Hand-over after the visit to the toy brand

The brand wants a palm-sized toy quadcopter with a camera, for children from eight up and adults buying a first drone. It sells under its own name and has everything made under contract. We would make 200,000 a year. This is a cheap product for the gift shelf, so cost comes before performance, but returns must stay few.

What they need:
- Ready to fly, it fits a gift box of 120 x 120 x 35 mm inside.
- It weighs at most 35 g.
- It runs on one 3.7 V lithium cell, charged outside the craft. Their USB charging lead takes a BT2.0 two-pole plug. The user swaps cells without tools.
- It hovers for at least 4 minutes on a charge.
- At 3.7 V and full throttle it lifts 1.5 times its own weight, and it still climbs at 3.3 V.
- It is steered from a handset and sends a live VGA picture to a phone, both up to 25 m away.
- Bumping a wall at 1 m/s must not stop a rotor. A 1 m fall onto a hard floor must not end its life.
- A beginner can tell in a dim room which end is the front.
- Left switched on on a table, it stays cool enough to pick up.
- Whatever shields the rotors, and the propellers themselves, can be changed by hand at home, and a worn motor with only a screwdriver.
- It is used indoors and in dry, calm gardens.
- It meets the European and American toy safety standards, including those for electric toys.

Our side is an ordinary contract toy factory: board assembly, a toolroom, painting and pad printing, plastics moulding, light presswork, packing lines. Outside suppliers cover small motors, cells, radio and camera modules, connectors, springs, screws, cut sheet goods and turned parts.

The designer's answer:

**1. What 35 g and 120 mm leave for flying**

My mass budget is 26.5 g, but adding up the pieces gives about 30 g, so I calculate with 30 g. Lifting 1.5 times that takes 45 g, or 11.3 g per rotor. A 1 m fall brings 0.030 x 9.81 x 1 = 0.29 J. A wall bump at 1 m/s brings ½ x 0.030 x 1² = 15 mJ. Thrust loads an arm with only about 0.13 N, so falls govern the structure.

**2. 40 mm propellers directly on the motor shafts**

The rotor axes stand 53 mm apart across and 51 mm along. Larger, slower propellers on gears would be more efficient. But 55 mm propellers with the same 6.6 mm of protection outside their tips would need axes no more than 120 - 2 x 34.1 = 51.8 mm apart, and the blades would overlap. Gears also add pieces to every rotor.

With an assumed thrust coefficient of 0.12, one rotor at 35,000 rpm gives 0.12 x 1.2 x 583² x 0.04⁴ = 0.125 N, or 12.8 g. Four give 51 g.

The motor is a 6 x 15 mm coreless type, 50,000 rpm free and 1.4 ohm:
- Its constant is 3.7 V / 5,236 rad/s = 0.71 mN m/A.
- Stall is 2.6 A and 1.87 mN m. At 35,000 rpm 30% of that is left, 0.56 mN m, against an estimated 0.5 needed. Hover needs about 0.3.
- Its own bushes carry the propeller.

The propellers are PP, which bends rather than shatters. Most of the blade is 0.8 to 0.95 mm thick in the middle so that it fills. That costs some efficiency. The bore is 0.75 ±0.03 on a 0.8 shaft, so even the widest grips by 0.02, and the tightest by 0.08. If it gripped all 3.2 mm of the shaft in the hub, the tightest would take an estimated 50 N to press on, too much for a home without an anvil. So only the top 1.6 mm grips, and below it the bore is 0.9 wide and guides the shaft. That halves the force to 25 N. 25 N x 0.4 mm holds 10 mN m. The widest bore holds a quarter of that, 2.5, and a blocked motor gives 1.87, or 2.12 on a full cell at 4.2 V.

**3. One frame carries everything, two shells close it**

Two half shells would save a mould. But motors, leads, boards and camera would lie loose while the halves close, and wires would get pinched. I use three ABS mouldings:
- The frame has the arm tops, motor caps, deck and cell bay.
- The lower shell has the belly, lower arms and motor cups.
- The canopy is the roof.

No cable ties the lower shell to the rest. Each arm is two channels with walls of about 1 mm, joined by a screw.

**4. The motor pod is also the leg**

Four ribs at 5.95 mm hold the 6.0 mm can in its cap. The cap's 1.2 mm top and a ledge in the cup trap it. A landing goes from a soft TPE foot through the cup into the lower arm. Windows let air reach the can. The leads climb a groove in the cup, run through the arm wedged in two slotted ribs, and end in 3 A plugs under the flight board. These bear the 2.6 A of a motor blocked at 3.7 V and let it be changed without soldering. A full cell drives 4.2 / 1.4 = 3.0 A, all that they are rated for, so the firmware must stop a blocked motor within 0.2 s.

**5. Guards over the outer 100 degrees only**

Full rings of 26.6 mm radius would be 53.2 mm across, more than either axis spacing. Each PP guard is therefore an arc on two spokes, with 4.9 mm between blade tip and rim. A collar with two barbed tangs clips to the cap. The spokes pass about 2 mm under the blade tips. They are slender: 2 N down on the rim puts 1 N x 20.3 mm / 0.68 mm³ = 30 MPa in each root, about where PP yields. So the spokes need deeper roots, and the brand must say whether a guard bent in a fall may simply be replaced.

**6. A cell that comes out through the belly**

Full throttle takes 4 x 0.9 + 0.3 = 3.9 A. A 220 mAh, 25 C cell gives 5.5 A. It measures 7.5 x 15 x 29 mm and lies under the frame's tray, where a 2 mm foam pad, squeezed to 1.4, presses it on the door. The BT2.0 socket has a 28 mm flying lead, so the plug is joined outside the body.

The door hangs on two pegs and shuts with a moulded U spring, so hinge and latch need no metal parts. About 5 N on the tab should free its 0.65 mm catch. Two skids reach 0.1 mm lower than the tab and take the knocks.

**7. Current past the switch, heat into the roof**

The slide switch bears 0.5 A, so it feeds only the control electronics, lamps and video, 0.3 A in all. Each motor has its own transistor behind a current shunt. Resistors hold the motors off when the switch is off. Both radios have 31 mm wire aerials, a quarter wave at 2.4 GHz, led mostly outside the boards' edges.

The video board makes 0.9 W. Its 7 x 7 mm chip pad pressed straight on the 0.95 mm roof would face about 97 K/W through the plastic (0.00095 / (0.2 x 49e-6)). A 17 x 26 mm aluminium sheet cuts that to about 11 K/W. Two vents in each flank open at the board's front end and just ahead of it.

On a table, without the rotors' wind, the video board's 0.9 W may still warm the roof by some 43 K, which is 48 K/W. So the video board has its own transistor on the flight board. The controller cuts it off once the craft has lain still for two minutes with its rotors stopped, and lifting the craft or moving a stick brings the picture back. Canopy, sheet and video board take up about 3.9 J/K, so they warm with a time constant of 48 x 3.9 = 190 s. The other 0.2 W behind the switch adds 0.2 x 48 = 10 K to the 43, so after 120 s the roof is 53 x (1 - e^(-120/190)) = 25 K up.

**8. A nose that shows the way**

Two white LEDs light a diffusing PC strip across the nose. The camera sits in a bracket under the deck and looks 15 degrees down through a film window in the lower shell.

**Making, at 200,000 a year**

- Frame, shells, door, knob (ABS), strip (PC), propellers and guards (PP), feet (TPE): injection moulded. The mould halves shut on each other at 3 degrees in the windows, so only the camera's port needs a slide.
- Flight and lamp boards: FR4, etched and reflowed.
- Heat spreader: stamped from 0.3 mm aluminium strip.
- Foam pad, silicone pad and port window: die cut.
- Bought: motors, cell, camera, video board, switch, connectors and ten 1.4 mm tapping screws.

**Assembly**

1. Press the motors into the frame and wedge their leads. Add the camera and lamp board.
2. Solder and test the flight board, add the video board and knob, and screw it down. Plug in the lamps and latch the camera's ribbon.
3. Glue the spreader into the canopy, lay in the strip, and drive four screws from below.
4. Plug in the motors and stick on the cell pad.
5. Stand the motors' brush plates on anvils. Click on the guards and press on the propellers, at an estimated 25 N.
6. Fit feet, port window and door to the lower shell. Lower the upper half onto it and drive four screws.
7. Plug in the cell and load it through the hatch.

For a motor change, the cell comes out and the propeller off, then the four arm screws and the lower shell. The motor is unplugged and drawn down. The cell pad covers the front motors' plugs and is peeled back for them. Pips under the clockwise blades and their arms show which propeller goes where.

**Check against the brief**

The model that follows still lacks two changes named here, the door's captive screw and the spokes' deeper roots. Its release waits for both.

- 120 x 120 x 35 mm: met, 106.2 x 104.2 x 30.2 over guards and hubs.
- 35 g: met on paper at about 30 g, though over my own budget.
- 3.7 V cell with BT2.0: met. Swap without tools: missed once the door has the screw that toy safety asks for below. The brand must say whether a swap may take the screwdriver that a motor change needs anyway. The latch is still to be tested, since its force is only estimated.
- 4 minutes: 0.22 Ah x 0.8 / 2.3 A = 4.6 minutes calculated, to be tested.
- Lift: 51 / 30 = 1.7 calculated. At 3.3 V about 51 x (3.3/3.7)² = 41 g, 1.4 times the weight. To be tested.
- 25 m for control and picture: to be tested.
- Wall bump: to be tested. Stopping 15 mJ within 4.9 mm takes 3 N on average, and the spokes are the weak spot. How far they bend under it has to be worked out with their new roots.
- 1 m fall: open. Stopping 0.29 J within the same 4.9 mm takes 59 N, and 2 N already bends a guard, so the spokes must change before this is tested. To bear 59 N their roots would have to be some 10 mm deep, for which there is no room under the blades. A hard fall on a rim will therefore still bend a guard, and the brand must say whether replacing it is acceptable.
- Front seen in the dim: strip provided, brightness to be tested.
- Cool when left on: to be tested. The roof rises about 25 K by estimate before the video board is cut off. The other 0.2 W behind the switch then keeps it some 0.2 x 48 = 10 K up. The cut-off is firmware still to be written.
- Changes at home: to be tested for guards. With the blades turned across, a guard has some 3.7 mm to rise, its tangs need 2.8, and then it slides outward. Propellers are doubtful, because pressing one on may still take 25 N with no anvil behind the brush plate. So are motors, since each needs its propeller pressed on again. Tests must show that fingers can press on the tightest bore without harm to the brush plate, and that the widest still holds: 2.5 mN m against 2.12 leaves little for PP that relaxes. If either fails, the bore needs a closer tolerance than ±0.03.
- Toy standards: to be tested, and at risk. The cell is small enough to swallow and one hand movement opens the door, so it needs a captive screw: the American standard lets a battery this small out only with a tool. Room for the screw must still be made at the latch, because the cell and its plug fill the rest of the door. The stop for blocked rotors is firmware still to be written. Fingers can reach the blades outside the guards' 100 degrees, so the risk of injury must be assessed before release.
- Low cost: not costed. The canopy's 0.95 mm wall is near the least that fills. Pieces and moulds must be priced before release.
- Few returns: not shown. Motors, latch and propeller fit need life tests.
- Indoors and dry, calm gardens: to be tested, with grass and dust at the pods' open windows.

design.py (build123d, millimetres) builds the pieces and their assembly, and ends with product, the parts list, where each made piece names the folder of its shop programs. Its other words: bodies: what moves as one, the first standing still; joins: how the copies of a body hold; joints: a tree, each at 0 in the pose drawn; after: joints that move first; holds_by: the pair that keeps a setting, or hand, or load; lifted: off the floor for this move; stops: copies that meet at the end of a range; cables: drawn only; order: each copy with the way it comes from, and how far; show: about six seconds of the product at work; limbs: a latch, tab or flap that bends as part of its piece; yearly: how many are made in a year; spec: the ratings, loads, sizes and flows of such a product; aside: pushed off its place meanwhile; drives: what moves each axis; balances: it walks, flies, swims or balances; tolerances: datums, sizes and fits that matter, by piece. Part 1 of 2:

FILE: design.py
import functools
import math

from build123d import *


# Palm-sized quadcopter. The nose points to -y and the craft's left to +x; the feet stand on z = 0.
MOTOR_X, MOTOR_Y = 26.5, 25.5
# The four rotors: name, side in x and y, hand (1 is anticlockwise from above), angle of the blades as they stand
ROTORS = [("front left", 1, -1, -1, 45), ("front right", -1, -1, 1, -47), ("rear right", -1, 1, -1, 54), ("rear left", 1, 1, 1, -39)]
SEAM = 16  # where the lower shell meets frame and canopy
WALL, TUB_WALL = 0.95, 1.1
DRAFT = 0.6
LEAN = math.tan(math.radians(DRAFT))
SHUT_DRAFT = 3  # where the mould's halves slide shut on each other in a window
SHUT_LEAN = math.tan(math.radians(SHUT_DRAFT))

# Plans of the body: height, nose y, half widths at nose, waist and tail, tail y, corner radii at nose and tail
TUB = [(2.9, -25.8, 7.5, 9.9, 8.8, 23.3, 2, 2.2), (10, -28.5, 9.3, 11.9, 9.9, 23.8, 1.8, 2.3), (SEAM, -29.4, 10.2, 13, 10.6, 24, 1.6, 2.4)]
CANOPY = [(SEAM, -29.6, 10.3, 13.1, 11.5, 24.7, 1.4, 3), (20.5, -29.2, 10.1, 12.2, 10.9, 24.4, 1.4, 3.2), (25.5, -28.8, 9.3, 9.2, 8.3, 23.2, 1.7, 4.5)]
WAIST_Y, TAIL_BULGE = -1, 0.4
BELLY = TUB[0][0]
FLOOR = BELLY + TUB_WALL
BELLY_R, CREASE_R = 1.8, 0.7
# Roof: y, height of the crown, its fall over ROOF_SPAN to each side
ROOF = [(-31, 19.9, 0.2), (-24, 22.6, 0.6), (-17, 24, 1), (-9, 24.7, 1.2), (0, 25, 1.3), (9, 25.1, 1.3), (16, 25, 1.2), (21, 24.5, 1.3), (26, 22.8, 1.5)]
ROOF_SPAN = 10
TAIL_EDGE, TAIL_FROM = 19.8, 15.5  # behind the rear arms the canopy ends on the frame's tail wall
VENT_Y, VENT_LONG, VENT_SILL, VENT_HEAD, VENT_X = (2.7, -2.9), 4.7, 20.1, 22.5, 11.3
STRIP_W, STRIP_H = 17, 3.3
STRIP_BACK, STRIP_FLANGE_T, STRIP_EAR, STRIP_TONGUE, STRIP_LEDGE = -27.05, 1, 0.45, 1.1, 1
PORT_Y, PORT_Z, PORT_TILT, PORT_D, PORT_DEEP = -28.8, 9.9, 15, 7, 0.7
BEZEL_D, GLASS_D = 8.8, 6.8
GLASS_T, PORT_LEDGE, APERTURE = 0.5, 0.8, 4.6

# Arms: distance from the motor's axis, top height, then the half widths (toward the waist, away from it) at top, seam and bottom
ARM_ANGLE = 39
ARM = [(0, 17.7, (1.3, 1.6), (2.2, 2.3), (1.5, 1.5)), (28, 20.4, (3.4, 3.3), (6.5, 4.6), (5.6, 3.8))]
ARM_CREASE, ARM_BOTTOM = 16.8, 12.8
ARM_END_X = 9.4
ARM_SCREW_S, ARM_SCREW_N, ARM_SCREW_SEAT = 16.6, 0.2, 14
LEAD_CLIPS, CLIP_SLOT = [(6, 0.35), (13.4, 2)], 1  # slotted ribs grip the motor's leads above the seam: along the arm, toward the waist
PIP_D, PIP_H, ARM_PIP_S, BLADE_PIP_R = 1.2, 0.2, 9, 5  # a pip under the clockwise blades and under their arms pairs them

# Pods: +x of a pod points away from the craft's middle
POD_ANGLE, POD_R, CAP_R, CAP_TOP, CAP_HOLE = 42, 4.2, 4.12, 24, 4
CUP = [(1.8, 2.5), (2.4, 3.3), (3, 4.8), (3.55, 6.2), (3.95, 8), (4.13, 11.5), (POD_R, SEAM)]
CUP_BOWL = [(1.2, 3.5), (2, 4.9), (2.5, 6.3)]
WINDOW_W, CUP_WINDOW, CAP_SILL = 2.7, (5.3, 12.3), 19.4
CUP_FACET_X = 2.65  # each window runs out downward in a flat
CAP_SHUT_R = 3.28  # the cap's windows notch its top so that the mould needs no slides
LUG_W, LUG_R, LUG_CORNER, LUG_Z = 2.9, 6.25, 0.7, (16.8, 19.6)
# The guard's two tangs fill the lugs' slots; its collar springs open until their barbs click into notches in the cap
TANG_T, SLOT_R, SLOT_W, BARB_R, CATCH_Z = 1, 5.45, 1.5, 3.8, 17.9
TANG_TIP_T = 0.75  # a tang thins toward its tip, so that its barb has room to spring back in the slot
GUARD_GRIP = 0.04  # by so much the collar and the barbs' sloping backs press on the cap
BARB_ANGLE = 35  # from the level
BARB_FALL = math.tan(math.radians(BARB_ANGLE))
FINGER_W, FINGER_R, FINGER_Z = 3.2, 5.1, (13.2, 14.5, LUG_Z[1])  # the cup's finger lies against the cap and carries the guard's collar
GROOVE_W, FUNNEL_W, FUNNEL_H = 1.5, 2.7, 1.6
GROOVE = [(3.63, 14.5), (3.56, 7.7), (3.15, 6.8), (2.2, 6)]  # way of the motor's leads
BULGE = [(4.6, 13.5), (4.53, 7.7), (4, 6.2), (2.7, 4.8)]
FOOT_D, FOOT_STEM, FOOT_BEAD = 3.4, 1.6, 2.1

# Coreless motor 6 x 15
MOTOR_D, MOTOR_L, SHAFT_D, SHAFT_E, MOTOR_NOSE = 6, 15, 0.8, 4.5, 2.2
MOTOR_TOP = CAP_TOP - 1.2
MOTOR_BASE = MOTOR_TOP - MOTOR_L
SEAT_D, SEAT_RIB_ARC, MOTOR_BORE = 5.95, 8, 6.08  # four narrow ribs grip the can lightly; the cap's top and the cup's ledge trap it

# Propeller: radius, chord ahead of and behind the blade's line, blade angle, thickness
BLADE = [(1, 1, 1.1, 28, 1.6), (2.5, 1.3, 1.5, 27, 0.95), (5, 1.9, 2.3, 23, 0.9), (8.5, 2.4, 3, 19, 0.9), (12, 2.6, 3.1, 16, 0.85),
         (15, 2.5, 2.8, 14, 0.85), (17.5, 2.1, 2.1, 13, 0.8), (19.2, 1.4, 1.3, 12, 0.7), (20, 0.5, 0.4, 12, 0.55)]
BLADE_Z, LEADING_EDGE, TRAILING_EDGE, CAMBER = 27.8, 0.3, 0.2, 0.06
HUB_D, HUB_STEM, HUB_BOTTOM, HUB_TOP, HUB_BORE = 3.2, 2.7, 23.7, 30.2, 0.75  # the bore is pressed on the plain 0.8 shaft
HUB_GRIP, HUB_SLIP = 1.7, 0.9  # only the bore's top grips, on 1.6 of shaft under its chamfer, which halves the force to press it on; the rest guides
HUB_BORE_BAND = 0.03  # either way, so that the widest bore still grips

# Guard: heights are above the pod's lugs
COLLAR_R, COLLAR_H, COLLAR_ARC = (4.12, 5.4), 3.4, 204
SPOKE_ANGLE, SPOKE_ROOT, SPOKE_TIP = 39, (1.3, 1.9), (1.1, 1.2)  # width and height of a spoke at its two ends
SPOKE = [(4.9, 2.1), (9, 2.5), (13.5, 3.2), (18, 4.3), (22, 5.6), (25.7, 6.7)]  # radius, height
RIM_R, RIM_ARC, RIM_W, RIM_END_W, RIM_H = 26.6, 100, 1.7, 1.2, 1.4

# Tapping screws 1.4
SCREW_D, SCREW_HEAD, PILOT, CLEAR, BOSS_D = 1.4, 2.7, 1.1, 1.6, 3
SHORT_SCREW, LONG_SCREW = 4, 6

# Frame's deck and the tray that roofs the cell
DECK_TOP = SEAM + WALL
TRAY_X, TRAY_FRONT, TRAY_BOTTOM = 7.75, -14.6, 12.9
TRAY_TOP = TRAY_BOTTOM + WALL
SKIRT_Y, SKIRT_BOTTOM, PLUG_GAP_Y = (-8, 3), 9.9, (8.2, 11.9)
TAIL_GAP_X, TAIL_GAP_Y, TAIL_SLOT_X, TAIL_SLOT_Y = 8.4, 17.1, 3.7, 21.4

# Flight board
BOARD_X, BOARD_Y, BOARD_Z, BOARD_T, BOARD_CORNER = 9.2, (-18.4, 21.7), 17.8, 0.8, 1.5
BOARD_TOP = BOARD_Z + BOARD_T
BOARD_SCREWS = [(side * 7.3, -16.4) for side in (-1, 1)]
TAIL_SCREWS = [(side * 7.3, 18.8) for side in (-1, 1)]  # these also clamp the board
NOSE_SCREWS = [(side * 7.2, -20.4) for side in (-1, 1)]
MOTOR_SOCKET, LAMP_SOCKET, AERIAL_AT = (7, 10.3), (-3.15, -17.6), (-8.05, -14.4)
PIGTAIL_X, PIGTAIL_Y = (5.5, 7.7), 14.7  # plus and minus of the flying lead to the cell's socket
SWITCH_HOLE, PIGTAIL_HOLE, HEADER_HOLE, AERIAL_HOLE, LAMP_HOLE = 0.9, 0.9, 0.65, 0.6, 0.6
EZ_W, EZ_LONG, EZ_H, EZ_PITCH, EZ_PLUG_W, EZ_WIRE_Z = 4.2, 4.5, 1.55, 1.2, 3, 0.9  # Molex Pico-EZmate, two poles, mated from above
SWITCH_L, SWITCH_W, SWITCH_H, SWITCH_PITCH, SWITCH_TRAVEL, SWITCH_Y = 8.5, 3.7, 3.5, 2.5, 2, 20
SWITCH_PIN_OUT = 2.7  # from the body's middle to where the pins, which leave its base, are bent down
LEVER_LONG, LEVER_X, LEVER_Z = 3, 2, 1.5
LEVER_MID = BOARD_TOP + SWITCH_W / 2
KNOB_W, KNOB_H, KNOB_T, KNOB_Y = 5.2, 4.4, 1.8, 25.2
FORK_W, FORK_H, FORK_LONG, KNOB_EAR_X, KNOB_EAR_T = 4.3, 1.9, 3.25, 5.2, 1.05
LEVER_SILL, LEVER_HEAD = (LEVER_MID + side * (FORK_H / 2 + 0.3) for side in (-1, 1))  # the fork's window in frame and canopy

# Lamp board and camera
LAMP_W, LAMP_H, LAMP_Y, LAMP_PADS_X = 14.4, 3.9, -23.8, (-3.8, -2.5)
CAMERA_W, CAMERA_T, BARREL_D, BARREL_LONG, CAMERA_BACKSET = 6, 2.6, 5, 1.2, 2.3
RIBBON_W, RIBBON_SLOT_Y, BRACKET_Y, BRACKET_BOTTOM = 4, (-23.3, -21.5), (-26, -21.9), 11.2

# The video board stands on pins over the flight board, between the vents; a soft pad leads its heat to a sheet in the roof
VIDEO_W, VIDEO_Y, VIDEO_CHIP, VIDEO_CHIP_Y = 16, 8.8, (7, 7, 0.9), 10.5
HEADER_H, HEADER_PITCH, HEADER_AT, ANCHOR_X, ANCHOR_Y = 2, 1.27, (-1.3, 15.7), 7.3, 2
VIDEO_PINS = [at for side in (-1, 1) for at in ((HEADER_AT[0] + side * HEADER_PITCH / 2, HEADER_AT[1]), (side * ANCHOR_X, ANCHOR_Y))]
VIDEO_Z = BOARD_TOP + HEADER_H
VIDEO_TOP = VIDEO_Z + BOARD_T
VIDEO_AERIAL_AT = (7, 4)
VIDEO_PAD = (*VIDEO_CHIP[:2], 1.5)  # gap filler, 3 W/m K, squeezed about 23%
SPREADER_FLAT, SPREADER_WING, SPREADER_LONG, SPREADER_T, SPREADER_CORNER = 7.5, 4.8, 26, 0.3, 1
SPREADER_ANGLE, SPREADER_BEND_R = 9, 0.5
SPREADER_PLACE = Location((0, 4, 23.7), (0.5, 0, 0))
PEG_D, PEG_HOLE, PEG_PITCH = 1.3, 1.5, 22

# Cell and its door
CELL_T, CELL_W, CELL_LONG, CELL_Y, CELL_END = 7.5, 15, 29, -2.8, 4
CELL_FRONT, CELL_REAR = CELL_Y - CELL_LONG / 2, CELL_Y + CELL_LONG / 2
BULKHEAD_X, BULKHEAD_Y = 6.3, (CELL_REAR + 0.2, CELL_REAR + 1.25)  # parts the cell's bay from the pocket for its plug
BT_W, BT_T, BT_LONG, BT_PITCH, BT_PIN, BT_DEEP, BT_GRIP = 5.8, 3.4, 7, 2, 1, 4.5, 4.5  # BT2.0, two poles; its outer sizes are estimates
BT_AT = (-(BT_LONG + BT_GRIP) / 2, 14.85, 9.4)  # the back of the socket, which lies on edge across the pocket
CELL_PAD, PAD_R = (12, 20, 2), 1  # soft foam, squeezed 30%
DOOR_X, DOOR_Y, DOOR_BOTTOM, DOOR_TOP, DOOR_GAP = 7.6, (-18.85, 15.9), BELLY - 0.6, FLOOR, 0.2
HINGE_Y, PIN_D, EAR_X, PIN_X, BEARING_Y = 19.1, 2.2, (1.2, 4.2), 5.9, (16.9, 21.5)
HINGE_Z = FLOOR + PIN_D / 2 + 0.05
BEARING_TOP = HINGE_Z + PIN_D / 2 + 0.2
LATCH_W, LATCH_T, LATCH_Y, LATCH_BEND_Z, LATCH_BARB, LATCH_PLAY, LATCH_TAB = 9, 1.25, -21.85, 12.5, 0.7, 0.25, 1
LATCH_TRAVEL, LATCH_LEAD, LATCH_SWING = 1.35, 0.8, 6.5  # the catch is 0.65 deep, and about 5 N on the tab frees it
SKID_Y, SKID_W, SKID_FLARE = (-24.4, -22), 0.8, 0.6  # where the ramp of each skid beside the latch starts and ends

CENTRED_ON, HUNG_FROM = (Align.CENTER, Align.CENTER, Align.MIN), (Align.CENTER, Align.CENTER, Align.MAX)
POD = Location((MOTOR_X, MOTOR_Y, 0), (0, 0, POD_ANGLE))
PORT = Plane((0, PORT_Y, PORT_Z), x_dir=(1, 0, 0), z_dir=(0, -math.cos(math.radians(PORT_TILT)), -math.sin(math.radians(PORT_TILT))))


def block(xs, ys, zs, taper=0):
    """A block between these limits that stands on zs[0] and narrows by taper degrees toward zs[1]."""
    with BuildPart() as part:
        with BuildSketch(Plane.XY.offset(zs[0])):
            with Locations((sum(xs) / 2, sum(ys) / 2)):
                Rectangle(abs(xs[1] - xs[0]), abs(ys[1] - ys[0]))
        if taper:
            less = 2 * abs(zs[1] - zs[0]) * math.tan(math.radians(taper))
            with BuildSketch(Plane.XY.offset(zs[1])):
                with Locations((sum(xs) / 2, sum(ys) / 2)):
                    Rectangle(abs(xs[1] - xs[0]) - less, abs(ys[1] - ys[0]) - less)
            loft(ruled=True)
        else:
            extrude(amount=zs[1] - zs[0])
    return part.part


def post(at, d, zs, taper=0):
    """A round post of diameter d at zs[0] that narrows by taper degrees toward zs[1]."""
    high, base = abs(zs[1] - zs[0]), Plane((*at, zs[0]), z_dir=(0, 0, zs[1] - zs[0]))
    return Solid.make_cone(d / 2, d / 2 - high * math.tan(math.radians(taper)), high, base) if taper else Solid.make_cylinder(d / 2, high, base)


def turned(profile):
    """The solid of a profile (radius, height) about z."""
    with BuildPart() as part:
        with BuildSketch(Plane.XZ):
            Polygon(*profile, align=None)
        revolve()
    return part.part


def pilot(at, mouth, floor):
    """A tapping screw's hole with its lead-in and its draft."""
    lead = mouth + math.copysign(0.25, floor - mouth)
    flare = abs(floor - lead) * LEAN / 2
    return turned([(0, mouth), (SCREW_D / 2 + 0.05, mouth), (PILOT / 2 + flare, lead), (PILOT / 2 - flare, floor), (0, floor)]).moved(Location((*at, 0)))


def sides(*shapes):
    return [copy for shape in shapes for copy in (shape, shape.mirror(Plane.YZ))]


def corners(*shapes):
    return [copy for shape in sides(*shapes) for copy in (shape, shape.mirror(Plane.XZ))]


def slant(rows, k, column):
    """How much more than its thickness a wall measures along that column, where it leans."""
    a, b = rows[max(k - 1, 0)], rows[min(k + 1, len(rows) - 1)]
    return math.hypot(1, (b[column] - a[column]) / (b[0] - a[0]))


def plan(rows, k, inset):
    """The body's outline at one height: a flat nose, bowed flanks and a bowed tail."""
    z, nose, nose_w, waist_w, tail_w, tail, nose_r, tail_r = rows[k]
    nose, nose_w, waist_w, tail_w, tail = (size - math.copysign(inset, size) * slant(rows, k, column) for column, size in enumerate((nose, nose_w, waist_w, tail_w, tail), 1))
    with BuildSketch(Plane.XY.offset(z)) as outline:
        with BuildLine():
            Line((-nose_w, nose), (nose_w, nose))
            ThreePointArc((nose_w, nose), (waist_w, WAIST_Y), (tail_w, tail))
            ThreePointArc((tail_w, tail), (0, tail + TAIL_BULGE), (-tail_w, tail))
            ThreePointArc((-tail_w, tail), (-waist_w, WAIST_Y), (-nose_w, nose))
        make_face()
        fillet(outline.vertices().group_by(Axis.Y)[-1], tail_r - inset)
        fillet(outline.vertices().group_by(Axis.Y)[0], nose_r - inset)
    return outline.sketch


@functools.cache
def tub(inset=0):
    """The lower body, or what lies that far inside its skin."""
    with BuildPart() as part:
        loft([plan(TUB, k, inset) for k in range(len(TUB))])
        if inset:
            split(bisect_by=Plane.XY.offset(BELLY + inset))
        fillet(part.faces().sort_by(Axis.Z)[0].edges(), BELLY_R - inset)
    return part.part


@functools.cache
def hood(inset=0):
    """The upper body, or what lies that far inside its skin."""
    with BuildPart() as roof:
        for k, (y, crown, fall) in enumerate(ROOF):
            top, wide = crown - inset * slant(ROOF, k, 1), 1.5 * ROOF_SPAN
            eaves = top - fall * (wide / ROOF_SPAN) ** 2
            with BuildSketch(Plane.XZ.offset(-y)):
                with BuildLine():
                    ThreePointArc((-wide, eaves), (0, top), (wide, eaves))
                    Polyline((wide, eaves), (wide, SEAM - 2), (-wide, SEAM - 2), (-wide, eaves))
                make_face()
        loft()
    with BuildPart() as part:
        loft([plan(CANOPY, k, inset) for k in range(len(CANOPY))])
        add(roof.part, mode=Mode.INTERSECT)
        if not inset:
            fillet(part.faces().sort_by(Axis.Z)[-1].edges(), CREASE_R)
    return part.part


def on_arm(s, n=0, z=0):
    """The point s along the rear left arm from its motor, n toward the waist."""
    c, si = math.cos(math.radians(ARM_ANGLE)), math.sin(math.radians(ARM_ANGLE))
    return Vector(MOTOR_X - s * c + n * si, MOTOR_Y - s * si - n * c, z)


def across_arm(s):
    return Plane(on_arm(s), x_dir=on_arm(0, 1) - on_arm(0), z_dir=on_arm(1) - on_arm(0))


def upper_arm(inset=0):
    """The arm above the seam: a flat top, two shoulders and two short flanks. A room or notch reaches below the seam."""
    with BuildPart() as part:
        for s, top, (top_a, top_b), (seam_a, seam_b), _ in ARM:
            low, flare, knee = SEAM - bool(inset), 0.04, 0.42 * inset
            with BuildSketch(across_arm(s)):
                Polygon((seam_a - inset + flare * (SEAM - low), low), (seam_a - inset - flare * (ARM_CREASE - knee - SEAM), ARM_CREASE - knee), (top_a - knee, top - inset),
                        (knee - top_b, top - inset), (inset - seam_b + flare * (ARM_CREASE - knee - SEAM), ARM_CREASE - knee), (inset - seam_b - flare * (SEAM - low), low), align=None)
        loft(ruled=True)
    return part.part


def lower_arm(inset=0):
    """The arm below the seam, from the motor to the tub's inside. Its floor is thicker, and leads the melt from the cup."""
    floor = ARM_BOTTOM + 1.25 * inset
    with BuildPart() as part:
        for s, _, _, (seam_a, seam_b), (low_a, low_b) in ARM:
            with BuildSketch(across_arm(s)) as section:
                Polygon((seam_a - inset, SEAM), (inset - seam_b, SEAM), (0.8 * inset - low_b, floor), (low_a - 0.8 * inset, floor), align=None)
                if not inset:
                    fillet(section.vertices().group_by(Axis.Y)[0], 0.5)
        loft(ruled=True)
    return part.part


def cup_bore_r(z):
    return MOTOR_BORE / 2 + (z - MOTOR_BASE) * LEAN


def cup_shut():
    """What lies behind the sloping plane on which the mould's halves meet in a cup's window."""
    sill, head = CUP_WINDOW
    top = CUP_FACET_X + (head - sill) * SHUT_LEAN
    with BuildPart() as part:
        with BuildSketch(Plane.XZ):
            Polygon((0, sill), (CUP_FACET_X, sill), (top, head), (top + (SEAM - head) * LEAN, SEAM), (0, SEAM), align=None)
        extrude(amount=WINDOW_W, both=True)
    return part.part


def cup_slot():
    """One of the cup's three windows, along the pod's +x. Its sides are drafted away from the plane where the mould's halves meet."""
    sill, head = CUP_WINDOW
    across = (-WINDOW_W / 2, WINDOW_W / 2)
    with BuildPart() as part:
        add(block((CUP_FACET_X - 0.15, LUG_R), across, (head, CUP[0][1]), -DRAFT))
        add([cup_shut(), block((0, CUP_FACET_X), (-LUG_R, LUG_R), (0, sill))], mode=Mode.SUBTRACT)
        add(block((0, LUG_R), across, (sill, SEAM), -DRAFT) & cup_shut())
    return part.part


def inboard_rib(profile, wide, taper):
    """A rib or groove down the pod's inboard side that narrows downward."""
    top, bottom = profile[0][1], profile[-1][1]
    with BuildPart() as part:
        with BuildSketch(Plane.XZ):
            Polygon(*[(-r, z) for r, z in profile], (0, bottom), (0, top), align=None)
        extrude(amount=wide, both=True)
        add(block((-LUG_R, 1), (-wide / 2, wide / 2), (top, bottom), taper), mode=Mode.INTERSECT)
    return part.part


@functools.cache
def cup():
    """The pod below the seam, solid."""
    with BuildPart() as part:
        with BuildSketch(Plane.XZ):
            with BuildLine():
                flank = Line(CUP[-2], CUP[-1])
                Spline(*CUP[:-1], tangents=[(1, 1), flank % 0])
                Polyline(CUP[-1], (0, SEAM), (0, CUP[0][1]), CUP[0])
            make_face()
        revolve()
        add(inboard_rib(BULGE, GROOVE_W + 1.9, 1))
        low, knee, top = FINGER_Z
        with BuildSketch(Plane.XZ):
            Polygon((POD_R - 0.5, low - 0.5), (FINGER_R - 0.03, knee), (FINGER_R, SEAM), (FINGER_R - 0.04, top), (POD_R + 0.25, top), (POD_R + 0.06, top - 0.5), (POD_R + 0.03, SEAM), (POD_R - 0.5, SEAM), align=None)
        extrude(amount=FINGER_W / 2, both=True)
    return part.part


def cup_room():
    """Bowl, the motor's ledge and bore, the leads' groove with its funnel and the hole for the foot."""
    with BuildPart() as part:
        add(turned([(0, 0), (FOOT_STEM / 2, 0), (FOOT_STEM / 2, CUP_BOWL[0][1]), *CUP_BOWL, (CUP_BOWL[-1][0] + 0.1, MOTOR_BASE), (cup_bore_r(MOTOR_BASE), MOTOR_BASE),
                    (cup_bore_r(SEAM - 0.3), SEAM - 0.3), (cup_bore_r(SEAM) + 0.15, SEAM), (0, SEAM)]))
        add(inboard_rib(GROOVE, GROOVE_W, DRAFT))
        deep, mouth = GROOVE[0]
        add(inboard_rib([(deep, mouth), (deep - 0.1, mouth - FUNNEL_H)], FUNNEL_W, 22))
    return part.part


def port_bezel():
    """The low mound round the camera's port."""
    with BuildPart() as part:
        with Locations(PORT.offset(-1.1)):
            Cone(BEZEL_D / 2 + 1.6, BEZEL_D / 2, 1.1, align=CENTRED_ON)
        fillet(part.edges().filter_by(GeomType.CIRCLE).sort_by(SortBy.RADIUS)[0], 1.8)
    return part.part


ARM_SCREW = on_arm(ARM_SCREW_S, ARM_SCREW_N)
ARM_SCREW_AT = (ARM_SCREW.X, ARM_SCREW.Y)
ARM_BOSS_JOINT = ARM_SCREW_SEAT + WALL
GLASS_SEAT = PORT.offset(-PORT_DEEP - GLASS_T)
CAMERA_FACE = PORT.offset(-CAMERA_BACKSET)


def port_bore():
    """The glass's recess and the lens's aperture run level, the way that the mould's slide draws."""
    def level(d, middle):
        return Solid.make_cylinder(d / 2, 5, Plane(middle.origin + Vector(0, 1.9, 0), z_dir=(0, -1, 0)))

    return level(PORT_D, GLASS_SEAT.offset(GLASS_T / 2)).split(GLASS_SEAT) + level(APERTURE, GLASS_SEAT)


def door_opening():
    """The hatch in the belly with its notch for the latch and its slots for the door's ears."""
    through = (BELLY - 1, FLOOR + 0.6)
    with BuildPart() as part:
        add(block((-DOOR_X - DOOR_GAP, DOOR_X + DOOR_GAP), (DOOR_Y[0] - DOOR_GAP, BEARING_Y[0]), through))
        add(block((-LATCH_W / 2 - DOOR_GAP, LATCH_W / 2 + DOOR_GAP), (LATCH_Y - 0.05, DOOR_Y[0]), through))
        add(sides(block((EAR_X[0] - DOOR_GAP, EAR_X[1] + DOOR_GAP), (DOOR_Y[1], HINGE_Y + HINGE_Z - BELLY + 0.1), through)))
    return part.part


def skid():
    """A ramp beside the latch that takes knocks off its tab; its inner flank leads the latch into the notch."""
    inner, rear = LATCH_W / 2 + DOOR_GAP, DOOR_Y[0] - DOOR_GAP
    with BuildPart() as part:
        for z, front, (near, far) in ((BELLY, SKID_Y[0], (0, 0.2)), (BELLY - LATCH_TAB - 0.1, SKID_Y[1], (SKID_FLARE, 0))):
            with BuildSketch(Plane.XY.offset(z)):
                with Locations((inner + near, front)):
                    Rectangle(SKID_FLARE + SKID_W - near + far, rear - near - front, align=Align.MIN)
        loft(ruled=True)
    return part.part


@functools.cache
def make_lower_shell():
    with BuildPart() as shell:
        add(tub())
        add(corners(lower_arm(), cup().moved(POD)))
        add(port_bezel())
        add(corners(lower_arm(WALL), cup_room().moved(POD), *[cup_slot().rotate(Axis.Z, turn).moved(POD) for turn in (-90, 0, 90)]), mode=Mode.SUBTRACT)
        # A cored boss in each arm, webbed to the nearer wall, carries its screw
        web = block((-LUG_R, 0), (-1.2, 1.2), (ARM_BOTTOM, ARM_BOSS_JOINT), 2).moved(Location(ARM_SCREW, (0, 0, ARM_ANGLE - 90)))
        add(corners((web + post(ARM_SCREW_AT, SCREW_HEAD + 1.9, (ARM_BOTTOM, ARM_BOSS_JOINT), 2)) & lower_arm(WALL / 2)))
        add(corners(post(ARM_SCREW_AT, SCREW_HEAD + 0.4, (ARM_BOTTOM, ARM_SCREW_SEAT), 2), post(ARM_SCREW_AT, CLEAR, (ARM_BOTTOM, SEAM))), mode=Mode.SUBTRACT)
        add(tub(TUB_WALL), mode=Mode.SUBTRACT)
        # The nose is thicker behind the port, for the ledge that carries the glass
        with BuildSketch(GLASS_SEAT):
            with Locations((0, PORT_D / 2 + 0.6)):
                Trapezoid(BEZEL_D + 1, PORT_D + 4, 87, align=(Align.CENTER, Align.MAX))
        add(extrude(amount=-PORT_LEDGE, mode=Mode.PRIVATE) & tub(WALL / 2))
        add(port_bore(), mode=Mode.SUBTRACT)
        # Hatch and the open bearings of the door's pins
        add(door_opening(), mode=Mode.SUBTRACT)
        add(sides(block((EAR_X[1] + DOOR_GAP, PIN_X + 1.35), BEARING_Y, (FLOOR - 0.4, BEARING_TOP))))
        add(sides(block((EAR_X[1], PIN_X + DOOR_GAP), (HINGE_Y - PIN_D / 2 - 0.1, HINGE_Y + PIN_D / 2 + 0.1), (FLOOR, BEARING_TOP))), mode=Mode.SUBTRACT)
        add(sides(skid()))
        pip = on_arm(ARM_PIP_S)
        add([post((sx * pip.X, sy * pip.Y), PIP_D, (ARM_BOTTOM, ARM_BOTTOM - PIP_H), 30) for _, sx, sy, hand, _ in ROTORS if hand < 0])
    return shell.part


@functools.cache
def cap():
    """The pod above the seam, solid, with the guard's two lugs."""
    with BuildPart() as part:
        with Locations((0, 0, SEAM)):
            Cone(POD_R, CAP_R, CAP_TOP - SEAM, align=CENTRED_ON)
        fillet(part.edges().sort_by(Axis.Z)[-1], 0.35)
        with BuildSketch(Plane.XY.offset(LUG_Z[0])):
            RectangleRounded(LUG_W, 2 * LUG_R, LUG_CORNER)
        extrude(amount=LUG_Z[1] - LUG_Z[0], taper=DRAFT)
    return part.part


def cap_shut():
    """The cone on which the mould's halves meet in the cap's windows."""
    low, high = SEAM - 1, CAP_TOP + 1
    return turned([(0, low), (CAP_SHUT_R + (CAP_SILL - low) * LEAN, low), (CAP_SHUT_R, CAP_SILL), (CAP_SHUT_R - (high - CAP_SILL) * SHUT_LEAN, high), (0, high)])


def cap_room():
    """The motor's seat with its lead-in, the hub's hole, two windows and the slots and notches for the guard's tangs."""
    mouth = MOTOR_BORE / 2 + (MOTOR_TOP - SEAM) * LEAN
    along, across = (-LUG_R, LUG_R), (-WINDOW_W / 2, WINDOW_W / 2)
    with BuildPart() as part:
        add(block(along, across, (SEAM - 1, MOTOR_TOP), DRAFT) & cap_shut())
        add(block(along, across, (CAP_SILL, CAP_TOP + 1), -DRAFT) - cap_shut())
        add(turned([(0, SEAM - 1), (mouth + 0.15, SEAM - 1), (mouth + 0.15, SEAM), (mouth, SEAM + 0.3), (MOTOR_BORE / 2, MOTOR_TOP), (CAP_HOLE / 2, MOTOR_TOP),
                    (CAP_HOLE / 2, CAP_TOP + 1), (0, CAP_TOP + 1)]))
        with BuildSketch(Plane.XZ.rotated((0, 0, 45 - SEAT_RIB_ARC / 2))):
            Polygon((mouth + 0.2, SEAM + 0.1), (MOTOR_D / 2 + 0.02, SEAM + 0.7), (SEAT_D / 2, MOTOR_TOP - 2.8), (SEAT_D / 2, MOTOR_TOP), (mouth + 0.2, MOTOR_TOP), align=None)
        rib = revolve(revolution_arc=SEAT_RIB_ARC, mode=Mode.PRIVATE)
        with PolarLocations(0, 4):
            add(rib, mode=Mode.SUBTRACT)
        # Slot through each lug, and the notch under it, whose ceiling slopes like the barb's back
        wall, back = COLLAR_R[0], BARB_R - 0.05
        slot = block((-SLOT_W / 2, SLOT_W / 2), (wall, SLOT_R), (CATCH_Z, LUG_Z[1]), -DRAFT)
        with BuildSketch(Plane.YZ):
            Polygon((0, CATCH_Z - wall * BARB_FALL), (wall, CATCH_Z), (LUG_R, CATCH_Z), (LUG_R, CATCH_Z - wall * BARB_FALL), align=None)
        notch = extrude(amount=LUG_W, both=True, mode=Mode.PRIVATE) & block((-SLOT_W / 2, SLOT_W / 2), (back, SLOT_R), (CATCH_Z, SEAM), -DRAFT)
        with PolarLocations(0, 2):
            add([slot, notch])
    return part.part


def outboard(shape):
    """What of an arm lies outside the flight board. Its mouth leans, for the mould's halves shut there."""
    return shape.split(Plane((ARM_END_X, 0, SEAM), z_dir=(1, 0, -SHUT_LEAN)))


def tray_pocket():
    """The room under the flight board. Behind the tray it is open down to the pocket for the cell's plug."""
    with BuildPart() as part:
        add(block((-TRAY_X, TRAY_X), (TRAY_FRONT, TAIL_GAP_Y - 1), (TRAY_TOP, DECK_TOP), -SHUT_DRAFT))
        add(block((-TAIL_GAP_X, TAIL_GAP_X), (BULKHEAD_Y[1], TAIL_GAP_Y), (SEAM, DECK_TOP)))
        add(block((-TAIL_SLOT_X, TAIL_SLOT_X), (BULKHEAD_Y[1], TAIL_SLOT_Y), (SEAM, DECK_TOP)))
    return part.part


def plug_gap():
    """A motor's plug is pushed straight up into its socket through this gap in the tray."""
    return block((MOTOR_SOCKET[0] - EZ_LONG - 0.2, ARM_END_X + 0.3), PLUG_GAP_Y, (TRAY_BOTTOM, DECK_TOP), DRAFT)


def lead_clip(s, n):
    """A rib across the upper arm; the motor's two leads are wedged side by side in its slot."""
    rib = block((-0.5, 0.5), (-LUG_R, LUG_R), (CAP_SILL, SEAM), DRAFT) - block((-1, 1), (-CLIP_SLOT / 2, CLIP_SLOT / 2), (SEAM, CAP_SILL), 2)
    return rib.moved(Location(on_arm(s, n), (0, 0, ARM_ANGLE))) & upper_arm(WALL / 2)


def camera_bracket():
    """One of two cheeks under the deck. The camera lies against their steps with its back and its top, and the ribbon leaves between them."""
    with BuildPart() as part:
        add(block((RIBBON_W / 2 + 0.2, CAMERA_W / 2 + 0.1 + WALL), BRACKET_Y, (SEAM, BRACKET_BOTTOM), DRAFT))
        with BuildSketch(CAMERA_FACE.offset(-BARREL_LONG - CAMERA_T)):
            with Locations((0, CAMERA_W / 2)):
                Trapezoid(CAMERA_W + 0.2, CAMERA_W, 89.2, align=(Align.CENTER, Align.MAX))
        extrude(amount=CAMERA_W, mode=Mode.SUBTRACT)
    return part.part


def lever_notch(zs):
    half = (FORK_W + SWITCH_TRAVEL) / 2 + 0.4
    return block((-half, half), (BOARD_Y[1], KNOB_Y + 2), zs)


@functools.cache
def make_frame():
    with BuildPart() as frame:
        # Deck and tail wall
        extrude(plan(TUB, 2, WALL + 0.1), amount=WALL, dir=(0, 0, 1))
        split(bisect_by=Plane.XZ.offset(-STRIP_BACK - 0.05), keep=Keep.BOTTOM)
        add(tail_band())
        add(corners(outboard(upper_arm()), cap().moved(POD)))
        add(corners(outboard(upper_arm(WALL)), cap_room().moved(POD)), mode=Mode.SUBTRACT)
        # Tray over the cell, its skirts, the cell's stops and the legs that hold the door's pins down
        add(block((-TRAY_X - WALL - 0.05, TRAY_X + WALL + 0.05), (TRAY_FRONT - WALL - 0.05, BULKHEAD_Y[1]), (SEAM, TRAY_BOTTOM), DRAFT))
        add(sides(block((TRAY_X, TRAY_X + WALL), SKIRT_Y, (TRAY_BOTTOM, SKIRT_BOTTOM), DRAFT)))
        add(block((-BULKHEAD_X, BULKHEAD_X), [y - 0.05 for y in BULKHEAD_Y], (TRAY_BOTTOM, BT_AT[2] - BT_W / 2), DRAFT))
        for deep, foot in ((1.35, DOOR_TOP), (3.1, FLOOR + 1.5)):  # the front stops also stop the door
            add(sides(block((LATCH_W / 2 + 0.2, LATCH_W / 2 + 1.35), (CELL_FRONT - deep, CELL_FRONT - 0.15), (SEAM, foot), DRAFT)))
        add(sides(block((EAR_X[1] + DOOR_GAP, PIN_X - 0.25), (HINGE_Y - 1.2, HINGE_Y + 1.2), (SEAM, BEARING_TOP), DRAFT)))
        add(tray_pocket(), mode=Mode.SUBTRACT)
        add(corners(plug_gap()), mode=Mode.SUBTRACT)
        # Clips for the motors' leads, the camera's bracket and the slot for its ribbon
        add(corners(*[lead_clip(*at) for at in LEAD_CLIPS]))
        add(sides(camera_bracket()))
        add(block((-RIBBON_W / 2 - 0.2, RIBBON_W / 2 + 0.2), RIBBON_SLOT_Y, (SEAM, DECK_TOP)), mode=Mode.SUBTRACT)
        add(lever_notch((LEVER_SILL, TAIL_EDGE)), mode=Mode.SUBTRACT)
        # Bosses for the arms' screws, the board's and the canopy's
        add(corners(post(ARM_SCREW_AT, BOSS_D - 0.1, (ARM_BOSS_JOINT, CAP_SILL + 1), -DRAFT) & (upper_arm(WALL / 2) + lower_arm())))
        add(corners(pilot(ARM_SCREW_AT, ARM_BOSS_JOINT, ARM_SCREW_SEAT + SHORT_SCREW + 0.5)), mode=Mode.SUBTRACT)
        for at in BOARD_SCREWS:
            add([post(at, BOSS_D, (SEAM, BOARD_Z), DRAFT), post(at, BOSS_D, (SEAM, BOARD_TOP - SHORT_SCREW - 0.6), DRAFT)])
            add(pilot(at, BOARD_Z, BOARD_TOP - SHORT_SCREW - 0.6), mode=Mode.SUBTRACT)
        add([post(at, BOSS_D + 0.3, (SEAM, BOARD_Z), DRAFT) for at in TAIL_SCREWS])
        add([post(at, CLEAR, (SEAM, BOARD_Z)) for at in TAIL_SCREWS + NOSE_SCREWS], mode=Mode.SUBTRACT)
        # Slotted posts hold the lamp board and back the light strip
        add(sides(block((LAMP_W / 2 - 0.8, LAMP_W / 2 + 1.1), (STRIP_BACK + 0.05, LAMP_Y + 1), (DECK_TOP, SEAM + STRIP_H))))
        add(block((-LAMP_W / 2 - 0.1, LAMP_W / 2 + 0.1), (LAMP_Y - BOARD_T - 0.1, LAMP_Y + 0.1), (DECK_TOP, TAIL_EDGE)), mode=Mode.SUBTRACT)
    return frame.part


def tail_band():
    """The frame's wall round the tail, flush with the lower shell."""
    rise, lean = TAIL_EDGE - SEAM, 0.06
    with BuildPart() as part:
        loft([plan(TUB, 2, 0), plan(TUB, 2, lean).moved(Location((0, 0, rise)))], ruled=True)
        loft([plan(TUB, 2, WALL + 0.15), plan(TUB, 2, WALL + 0.15 - lean).moved(Location((0, 0, rise)))], ruled=True, mode=Mode.SUBTRACT)
        split(bisect_by=Plane.XZ.offset(-TAIL_FROM), keep=Keep.BOTTOM)
    return part.part


def skirt_notches():
    """Where the canopy's skirt is cut away over the arms and round the tail."""
    with BuildPart() as part:
        add(corners(outboard(upper_arm(-0.15))))
        add(block((-20, 20), (TAIL_FROM - 1.5, 40), (TAIL_EDGE, SEAM - 1), -SHUT_DRAFT))
    return part.part


def end_notches():
    """The canopy's notches for the switch's knob and for the light strip."""
    return [lever_notch((SEAM, LEVER_HEAD)), block((-STRIP_W / 2, STRIP_W / 2), (-32, STRIP_BACK), (SEAM - 1, SEAM + STRIP_H), DRAFT)]


def vent_side(y, outer):
    """What the mould's outer or inner half clears at a vent. They meet on a plane that leans in toward the roof."""
    def shut(z):
        return VENT_X - (z - VENT_SILL) * SHUT_LEAN, z

    (low, high), x = ((VENT_SILL, CANOPY[-1][0]), VENT_X + 3) if outer else ((SEAM, VENT_HEAD), VENT_X - 3)
    with BuildPart() as part:
        with BuildSketch(Plane.XZ.offset(-y)):
            Polygon(shut(low), shut(high), (x, high), (x, low), align=None)
        extrude(amount=VENT_LONG / 2, both=True)
    return part.part


@functools.cache
def make_canopy():
    with BuildPart() as canopy:
        add(hood())
        add(hood(WALL), mode=Mode.SUBTRACT)
        add([skirt_notches(), *end_notches()], mode=Mode.SUBTRACT)
        for outer in (True, False):
            add(sides(*[vent_side(y, outer) for y in VENT_Y]), mode=Mode.SUBTRACT)
        for side in (-1, 1):  # pegs locate the heat spreader
            peg = (SPREADER_PLACE * Location((0, side * PEG_PITCH / 2, 0))).position
            add(post((peg.X, peg.Y), PEG_D, (peg.Z + WALL * 0.8, peg.Z - 2 * SPREADER_T), 2))
        for places, foot, floor in ((TAIL_SCREWS, BOARD_TOP, SEAM + LONG_SCREW + 0.7), (NOSE_SCREWS, DECK_TOP, SEAM + SHORT_SCREW + 1.8)):
            add([post(at, BOSS_D - 0.1, (foot, CANOPY[-1][0]), -DRAFT) & hood(WALL / 2) for at in places])
            add([pilot(at, foot, floor) for at in places], mode=Mode.SUBTRACT)
    return canopy.part


def make_light_strip():
    flange_front = STRIP_BACK - STRIP_FLANGE_T
    with BuildPart() as strip:
        add(block((0.1 - STRIP_W / 2, STRIP_W / 2 - 0.1), (-32, STRIP_BACK), (SEAM, SEAM + STRIP_H - 0.05)))
        add(hood(), mode=Mode.INTERSECT)
        # The flange lies behind the canopy's jambs and the lower shell's rim
        add(block((-STRIP_W / 2 - STRIP_EAR, STRIP_W / 2 + STRIP_EAR), (flange_front, STRIP_BACK), (SEAM - STRIP_TONGUE, SEAM + STRIP_H - 0.05)))
        # The ledge rests on the deck, so the canopy's screws trap the strip
        add(block((1 - LAMP_W / 2, LAMP_W / 2 - 1), (STRIP_BACK, STRIP_BACK + STRIP_LEDGE), (DECK_TOP, DECK_TOP + STRIP_FLANGE_T)))
    return strip.part


def make_port_glass():
    with BuildPart() as glass:
        Cylinder(GLASS_D / 2, GLASS_T, align=CENTRED_ON)
    return glass.part


def make_heat_spreader():  # flat over the pad, with two wings that follow the roof
    crease, fall = SPREADER_FLAT / 2, math.radians(SPREADER_ANGLE)
    edge = (crease + SPREADER_WING * math.cos(fall), -SPREADER_WING * math.sin(fall))
    under = [(edge[0] - SPREADER_T * math.sin(fall), edge[1] - SPREADER_T * math.cos(fall)), (crease - SPREADER_T * math.tan(fall / 2), -SPREADER_T)]
    with BuildPart() as sheet:
        with BuildSketch(Plane.XZ) as section:
            Polygon((0, 0), (crease, 0), edge, *under, (0, -SPREADER_T), align=None)
            for at, radius in (((crease, 0), SPREADER_BEND_R + SPREADER_T), (under[1], SPREADER_BEND_R)):
                fillet(section.vertices().sort_by_distance(at)[0], radius)
            mirror(about=Plane.YZ)
        extrude(amount=SPREADER_LONG, both=True)
        with BuildSketch() as outline:
            Rectangle(2 * edge[0], SPREADER_LONG)
            chamfer(outline.vertices(), SPREADER_CORNER)
            with GridLocations(0, PEG_PITCH, 1, 2):
                Circle(PEG_HOLE / 2, mode=Mode.SUBTRACT)
        extrude(amount=SPREADER_WING, both=True, mode=Mode.INTERSECT)
    return sheet.part


def latch_profile():
    """The door's U-shaped spring with its barb and finger tab, in y and z. The tab meets the door before the spring is overbent."""
    rear, bend_r, barb, tab = DOOR_Y[0] + LATCH_T, LATCH_T + 0.5, FLOOR + LATCH_PLAY, BELLY - LATCH_TAB
    centre = rear - bend_r
    with BuildSketch(Plane.YZ) as profile:
        with BuildLine():
            Polyline((centre + bend_r, LATCH_BEND_Z), (rear + 0.1, DOOR_TOP), (rear + 0.1, BELLY), (DOOR_Y[0], BELLY), (DOOR_Y[0], DOOR_TOP), (centre + 0.43, LATCH_BEND_Z))
            ThreePointArc((centre + 0.43, LATCH_BEND_Z), (centre - 0.035, LATCH_BEND_Z + 0.45), (centre - 0.5, LATCH_BEND_Z))
            Polyline((centre - 0.5, LATCH_BEND_Z), (DOOR_Y[0] - LATCH_TRAVEL, tab), (LATCH_Y + 0.03, tab), (LATCH_Y, barb), (LATCH_Y - LATCH_BARB, barb),
                     (LATCH_Y - LATCH_BARB, barb + 0.35), (LATCH_Y + 0.2, barb + 2.2), (centre - bend_r, LATCH_BEND_Z))
            ThreePointArc((centre - bend_r, LATCH_BEND_Z), (centre, LATCH_BEND_Z + bend_r), (centre + bend_r, LATCH_BEND_Z))
        make_face()
    return profile.sketch


def latch_width():
    """The latch's sides lean above the door, where the mould's halves shut, and are chamfered at the top, where it enters its notch."""
    top = LATCH_BEND_Z + LATCH_T + 0.5
    half, knee = LATCH_W / 2 - (top - DOOR_TOP) * SHUT_LEAN, top - LATCH_LEAD
    side = [(LATCH_W / 2, 0), (LATCH_W / 2, DOOR_TOP), (half, knee), (half - 2 * LATCH_LEAD, knee + 2 * LATCH_LEAD)]
    with BuildPart() as part:
        with BuildSketch(Plane.XZ):
            Polygon(*side, *[(-x, z) for x, z in side[::-1]], align=None)
        extrude(amount=2 - LATCH_Y)
    return part.part


def make_door():
    knuckle = HINGE_Z - BELLY
    with BuildPart() as latch:
        extrude(latch_profile(), amount=LATCH_W / 2, both=True)
        add(latch_width(), mode=Mode.INTERSECT)
    with BuildPart() as door:
        with BuildSketch(Plane.YZ.offset(EAR_X[0])):
            with Locations((HINGE_Y, HINGE_Z)):
                Circle(knuckle)
            Polygon((CELL_REAR + 0.2, BELLY), (HINGE_Y, BELLY), (HINGE_Y, HINGE_Z + knuckle - 0.1), (DOOR_Y[1] + 0.2, HINGE_Z + 0.9), (CELL_REAR + 0.2, DOOR_TOP), align=None)
        extrude(amount=EAR_X[1] - EAR_X[0])
        with BuildSketch(Plane.YZ.offset(EAR_X[1])):
            with Locations((HINGE_Y, HINGE_Z)):
                Circle(PIN_D / 2)
        extrude(amount=PIN_X - EAR_X[1])
        mirror(about=Plane.YZ)
        add(block((-DOOR_X, DOOR_X), DOOR_Y, (DOOR_BOTTOM, DOOR_TOP)))
        add(latch.part)
    return door.part


def camber_line(row, hand, y):
    """Height of a blade's middle surface at y across it; hand 1 turns anticlockwise."""
    _, ahead, behind, angle, _ = row
    along = hand * y
    return along * math.tan(math.radians(angle)) + 4 * CAMBER * (ahead - along) * (along + behind) / (ahead + behind)


def make_propeller(hand):
    with BuildPart() as blade:
        for row in BLADE:
            radius, ahead, behind, _, thick = row
            ys = [hand * along for along in (-behind, (ahead - behind) / 2, ahead)]
            top, bottom = ([(y, camber_line(row, hand, y) + side * t / 2) for y, t in zip(ys, (TRAILING_EDGE, thick, LEADING_EDGE))] for side in (1, -1))
            with BuildSketch(Plane.YZ.offset(radius)):
                with BuildLine():
                    ThreePointArc(*top)
                    ThreePointArc(top[2], (hand * (ahead + 0.1), camber_line(row, hand, ys[2])), bottom[2])
                    ThreePointArc(*bottom[::-1])
                    Line(bottom[0], top[0])
                make_face()
        loft()
        if hand < 0:
            row = next(row for row in BLADE if row[0] == BLADE_PIP_R)
            middle = camber_line(row, hand, 0)
            add(post((BLADE_PIP_R, 0), PIP_D, (middle + 0.05, middle - row[-1] / 2 - PIP_H), 15))
    low, dome, grip = HUB_BOTTOM - BLADE_Z, HUB_TOP - HUB_D / 2 - BLADE_Z, MOTOR_TOP + SHAFT_E - HUB_GRIP - BLADE_Z
    with BuildPart() as propeller:
        with BuildSketch(Plane.XZ):
            with BuildLine():
                Polyline((HUB_D / 2, dome + 0.3), (HUB_D / 2, -1.3), (HUB_STEM / 2 + 0.05, -1.8), (HUB_STEM / 2, low), (HUB_BORE / 2 + 0.2, low), (HUB_SLIP / 2, low + 0.3), (HUB_SLIP / 2, grip - 0.1), (HUB_BORE / 2, grip),
                         (HUB_BORE / 2, MOTOR_TOP + SHAFT_E - BLADE_Z), (0, MOTOR_TOP + SHAFT_E - BLADE_Z), (0, HUB_TOP - BLADE_Z))
                TangentArc((0, HUB_TOP - BLADE_Z), (HUB_D / 2, dome + 0.3), tangent=(1, 0))
            make_face()
        revolve()
        with PolarLocations(0, 2, start_angle=90):
            add(blade.part.rotate(Axis.Z, -90))
    return propeller.part


def make_propeller_ccw():
    return make_propeller(1)


def make_propeller_cw():
    return make_propeller(-1)

def guard_tang():
    """As wide as its slot. The barb's sloping back draws the collar down, and lets go at a pull of 5 to 9 N."""
    inner, outer, end, tip = COLLAR_R[0], COLLAR_R[0] + TANG_T, COLLAR_R[0] + TANG_TIP_T, LUG_Z[0] - LUG_Z[1]
    back = CATCH_Z - LUG_Z[1] + GUARD_GRIP * math.hypot(1, BARB_FALL)
    crest, half = back - (inner - BARB_R) * BARB_FALL, SLOT_W / 2 + (LUG_Z[1] - CATCH_Z) * LEAN
    flank = [(half, 0), (half + (tip + 0.4) * LEAN, tip + 0.4), (half - 0.25, tip)]
    with BuildPart() as tang:
        with BuildSketch(Plane.YZ):
            Polygon((inner, 0), (inner, back), (BARB_R, crest), (BARB_R, crest - 0.1), (inner + 0.1, tip), (end - 0.2, tip), (end, tip + 0.4), (outer, 0), align=None)
        extrude(amount=SLOT_W, both=True)
        with BuildSketch(Plane.XZ):
            Polygon(*flank, *[(-x, z) for x, z in flank[::-1]], align=None)
        extrude(amount=LUG_R, both=True, mode=Mode.INTERSECT)
    return tang.part


def make_guard():
    (inner, outer), tang = COLLAR_R, guard_tang()
    root_z, rim_z = SPOKE[0][1], SPOKE[-1][1]
    with BuildPart() as spoke:
        for radius, z in SPOKE:
            out = (radius - SPOKE[0][0]) / (SPOKE[-1][0] - SPOKE[0][0])
            with BuildSketch(Plane.YZ.offset(radius)):
                with Locations((0, z)):
                    RectangleRounded(*(root + out * (end - root) for root, end in zip(SPOKE_ROOT, SPOKE_TIP)), 0.35)
        loft()
    with BuildPart() as rim:
        end = math.radians(RIM_ARC / 2)
        with BuildSketch(Plane.XY.offset(rim_z - RIM_H / 2 + 0.1)):
            with BuildLine():
                out, back = ([(size * math.cos(end), side * size * math.sin(end)) for side in (-1, 1)] for size in (RIM_R, RIM_R - RIM_END_W))
                outside = ThreePointArc(out[0], (RIM_R, 0), out[1])
                TangentArc(out[1], back[1], tangent=outside % 1)
                ThreePointArc(back[1], (RIM_R - RIM_W, 0), back[0])
                TangentArc(out[0], back[0], tangent=-(outside % 0))
            make_face()
        extrude(amount=RIM_H - 0.2)
        fillet(rim.edges().filter_by(Plane.XY), 0.35)
    with BuildPart() as guard:
        with BuildSketch(Plane.XZ.rotated((0, 0, -COLLAR_ARC / 2))) as section:
            Polygon((inner, 0), (outer - 0.02, 0), (outer, root_z), (outer - 0.03, COLLAR_H), (inner + COLLAR_H * LEAN, COLLAR_H), align=None)
            fillet(section.vertices().group_by(Axis.Y)[-1], 0.3)
        revolve(revolution_arc=COLLAR_ARC)
        add(block((-SLOT_W / 2 - 0.05, SLOT_W / 2 + 0.05), (-inner, inner), (0, COLLAR_H), -DRAFT), mode=Mode.SUBTRACT)  # flats above the barbs
        with PolarLocations(0, 2):
            add(tang)
        for side in (-1, 1):
            add(spoke.part.rotate(Axis.Z, side * SPOKE_ANGLE))
        add(rim.part)
    return guard.part


def make_foot():
    sole, floor = CUP[0][1], CUP_BOWL[0][1]
    with BuildPart() as foot:
        with BuildSketch(Plane.XZ) as section:
            Polygon((0, 0), (FOOT_D / 2, 0), (FOOT_D / 2, sole), (FOOT_STEM / 2, sole), (FOOT_STEM / 2, floor), (FOOT_BEAD / 2, floor), (FOOT_BEAD / 2, floor + 0.25),
                    (FOOT_STEM / 2 - 0.25, floor + 1.1), (0, floor + 1.1), align=None)  # stem and bead
            fillet(section.vertices().group_by(Axis.Y)[0].sort_by(Axis.X)[-1], 1.45)
        revolve()
    return foot.part


def make_knob():
    back = -FORK_LONG
    with BuildPart() as knob:  # its fork points to -y
        with BuildSketch(Plane.XZ):
            RectangleRounded(KNOB_W, KNOB_H, 0.4)
        extrude(amount=-KNOB_T)
        with Locations((0, KNOB_T, 0)):
            with GridLocations(1.5, 0, 3, 1):  # grip ribs
                Cylinder(0.25, KNOB_H - 1)
        # The fork takes the lever; its ears lie behind the tail wall and keep the knob captive
        add(sides(block((LEVER_X / 2 + 0.1, FORK_W / 2), (back, 0), (-FORK_H / 2, FORK_H / 2))))
        add(sides(block((LEVER_X / 2 + 0.1, KNOB_EAR_X), (back, back + KNOB_EAR_T), (-KNOB_H / 2, FORK_H / 2))))
    return knob.part


def make_flight_board():
    with BuildPart() as board:
        with BuildSketch() as outline:
            with Locations((0, sum(BOARD_Y) / 2)):
                Rectangle(2 * BOARD_X, BOARD_Y[1] - BOARD_Y[0])
            chamfer(outline.vertices().group_by(Axis.Y)[-1], BOARD_CORNER)
            with Locations(*BOARD_SCREWS, *TAIL_SCREWS):
                Circle(CLEAR / 2, mode=Mode.SUBTRACT)
            with Locations((0, SWITCH_Y - SWITCH_PIN_OUT)):
                with GridLocations(SWITCH_PITCH, 0, 3, 1):
                    Circle(SWITCH_HOLE / 2, mode=Mode.SUBTRACT)
            with Locations(*[(x, PIGTAIL_Y) for x in PIGTAIL_X]):
                Circle(PIGTAIL_HOLE / 2, mode=Mode.SUBTRACT)
            with Locations(*VIDEO_PINS):
                Circle(HEADER_HOLE / 2, mode=Mode.SUBTRACT)
            with Locations(AERIAL_AT):
                Circle(AERIAL_HOLE / 2, mode=Mode.SUBTRACT)
        extrude(amount=BOARD_T)
    return board.part


def make_lamp_board():
    with BuildPart() as board:
        Box(LAMP_W, LAMP_H, BOARD_T, align=CENTRED_ON)
        with Locations(*[(x, 0) for x in LAMP_PADS_X]):
            Hole(LAMP_HOLE / 2)
    return board.part


def soft_pad(wide, long, thick):
    with BuildPart() as pad:
        with BuildSketch():
            RectangleRounded(wide, long, PAD_R)
        extrude(amount=thick)
    return pad.part


def make_cell_pad():
    return soft_pad(*CELL_PAD)


def make_video_pad():
    return soft_pad(*VIDEO_PAD)


# Bought parts


def make_motor_can():
    with BuildPart() as can:
        with Locations((0, 0, -MOTOR_L)):
            Cylinder(MOTOR_D / 2, MOTOR_L, align=CENTRED_ON)
        fillet(can.edges().group_by(Axis.Z)[-1], 0.4)
        with Locations((0, 0, 0.2)):
            Cylinder(MOTOR_NOSE / 2, 0.6)  # front bush
        with Locations((0, 0, -MOTOR_L)):
            Cylinder(MOTOR_D / 2 - 0.5, 0.8, mode=Mode.SUBTRACT)  # the brush plate lies inside the rim
        with Locations((0, 0, 0.5)):
            Hole(SHAFT_D / 2 + 0.03, MOTOR_L - 1.5)
    return can.part


def make_motor_shaft():
    with BuildPart() as shaft:
        with Locations((0, 0, 3 - MOTOR_L)):
            Cylinder(SHAFT_D / 2, SHAFT_E + MOTOR_L - 3, align=CENTRED_ON)
        chamfer(shaft.edges().group_by(Axis.Z)[-1], 0.1)
    return shaft.part


def make_cell():
    with BuildPart() as cell:
        with Locations((0, CELL_END / 2, 0)):
            Box(CELL_W, CELL_LONG - CELL_END, CELL_T, align=CENTRED_ON)
        fillet(cell.edges().filter_by(Axis.Y), 1.8)
        with Locations((0, (CELL_END - CELL_LONG) / 2, CELL_T / 2)):
            Box(CELL_W - 1.5, CELL_END, CELL_T - 2)  # protection board under tape
    return cell.part


def make_switch_body():
    with BuildPart() as body:  # the lever points to -y
        with Locations(Location((0, 0, SWITCH_W / 2), (90, 0, 0))):
            Box(SWITCH_L - 0.4, SWITCH_W - 0.4, SWITCH_H)  # base
            with Locations((0, 0, 0.4)):
                Box(SWITCH_L, SWITCH_W, SWITCH_H - 0.8)  # steel frame folded round it
            with Locations((0, 0, SWITCH_H / 2)):
                Box(LEVER_X + SWITCH_TRAVEL + 0.2, LEVER_Z + 0.2, 2, mode=Mode.SUBTRACT)
        with GridLocations(SWITCH_PITCH, 0, 3, 1):  # the pins leave the base and bend down clear of the frame
            add(block((-0.3, 0.3), (SWITCH_H / 2, SWITCH_PIN_OUT), (SWITCH_W / 2 - 0.15, SWITCH_W / 2 + 0.15)))
            add(block((-0.3, 0.3), (SWITCH_PIN_OUT - 0.15, SWITCH_PIN_OUT + 0.15), (-BOARD_T - 0.8, SWITCH_W / 2 + 0.15)))
    return body.part


def make_switch_lever():
    with BuildPart() as lever:  # drawn at the -x end of its travel, which is off
        with Locations(Location((-SWITCH_TRAVEL / 2, 0, SWITCH_W / 2), (90, 0, 0))):
            with Locations((0, 0, SWITCH_H / 2 - 0.95)):
                Box(LEVER_X, LEVER_Z, LEVER_LONG + 0.95, align=CENTRED_ON)
    return lever.part


def lead_plug_body(grow=0):
    """The body of a lead's plug: the notch in its nose keys it."""
    with BuildPart() as part:
        add(block((-EZ_PLUG_W / 2 - grow, EZ_PLUG_W / 2 + grow), (0.4 - grow, EZ_LONG - 0.4 + grow), (0.3, EZ_H)))
        add(block((-0.2, 0.2), (EZ_LONG - 1, EZ_LONG), (0, EZ_H)), mode=Mode.SUBTRACT)
    return part.part


def make_lead_socket():
    with BuildPart() as socket:  # open on top; the leads leave at y = 0 toward -y
        add(block((-EZ_W / 2, EZ_W / 2), (0, EZ_LONG), (0, EZ_H - 0.15)))
        add(lead_plug_body(), mode=Mode.SUBTRACT)
        add(sides(block((EZ_PITCH / 2 - 0.3, EZ_PITCH / 2 + 0.3), (0, 0.5), (EZ_WIRE_Z - 0.3, EZ_H))), mode=Mode.SUBTRACT)  # notches for the leads
        add(sides(block((EZ_PITCH / 2 - 0.15, EZ_PITCH / 2 + 0.15), (EZ_LONG, EZ_LONG + 0.2), (0, 0.15))))
    return socket.part


def make_lead_plug():
    return lead_plug_body(0.01)  # held by friction
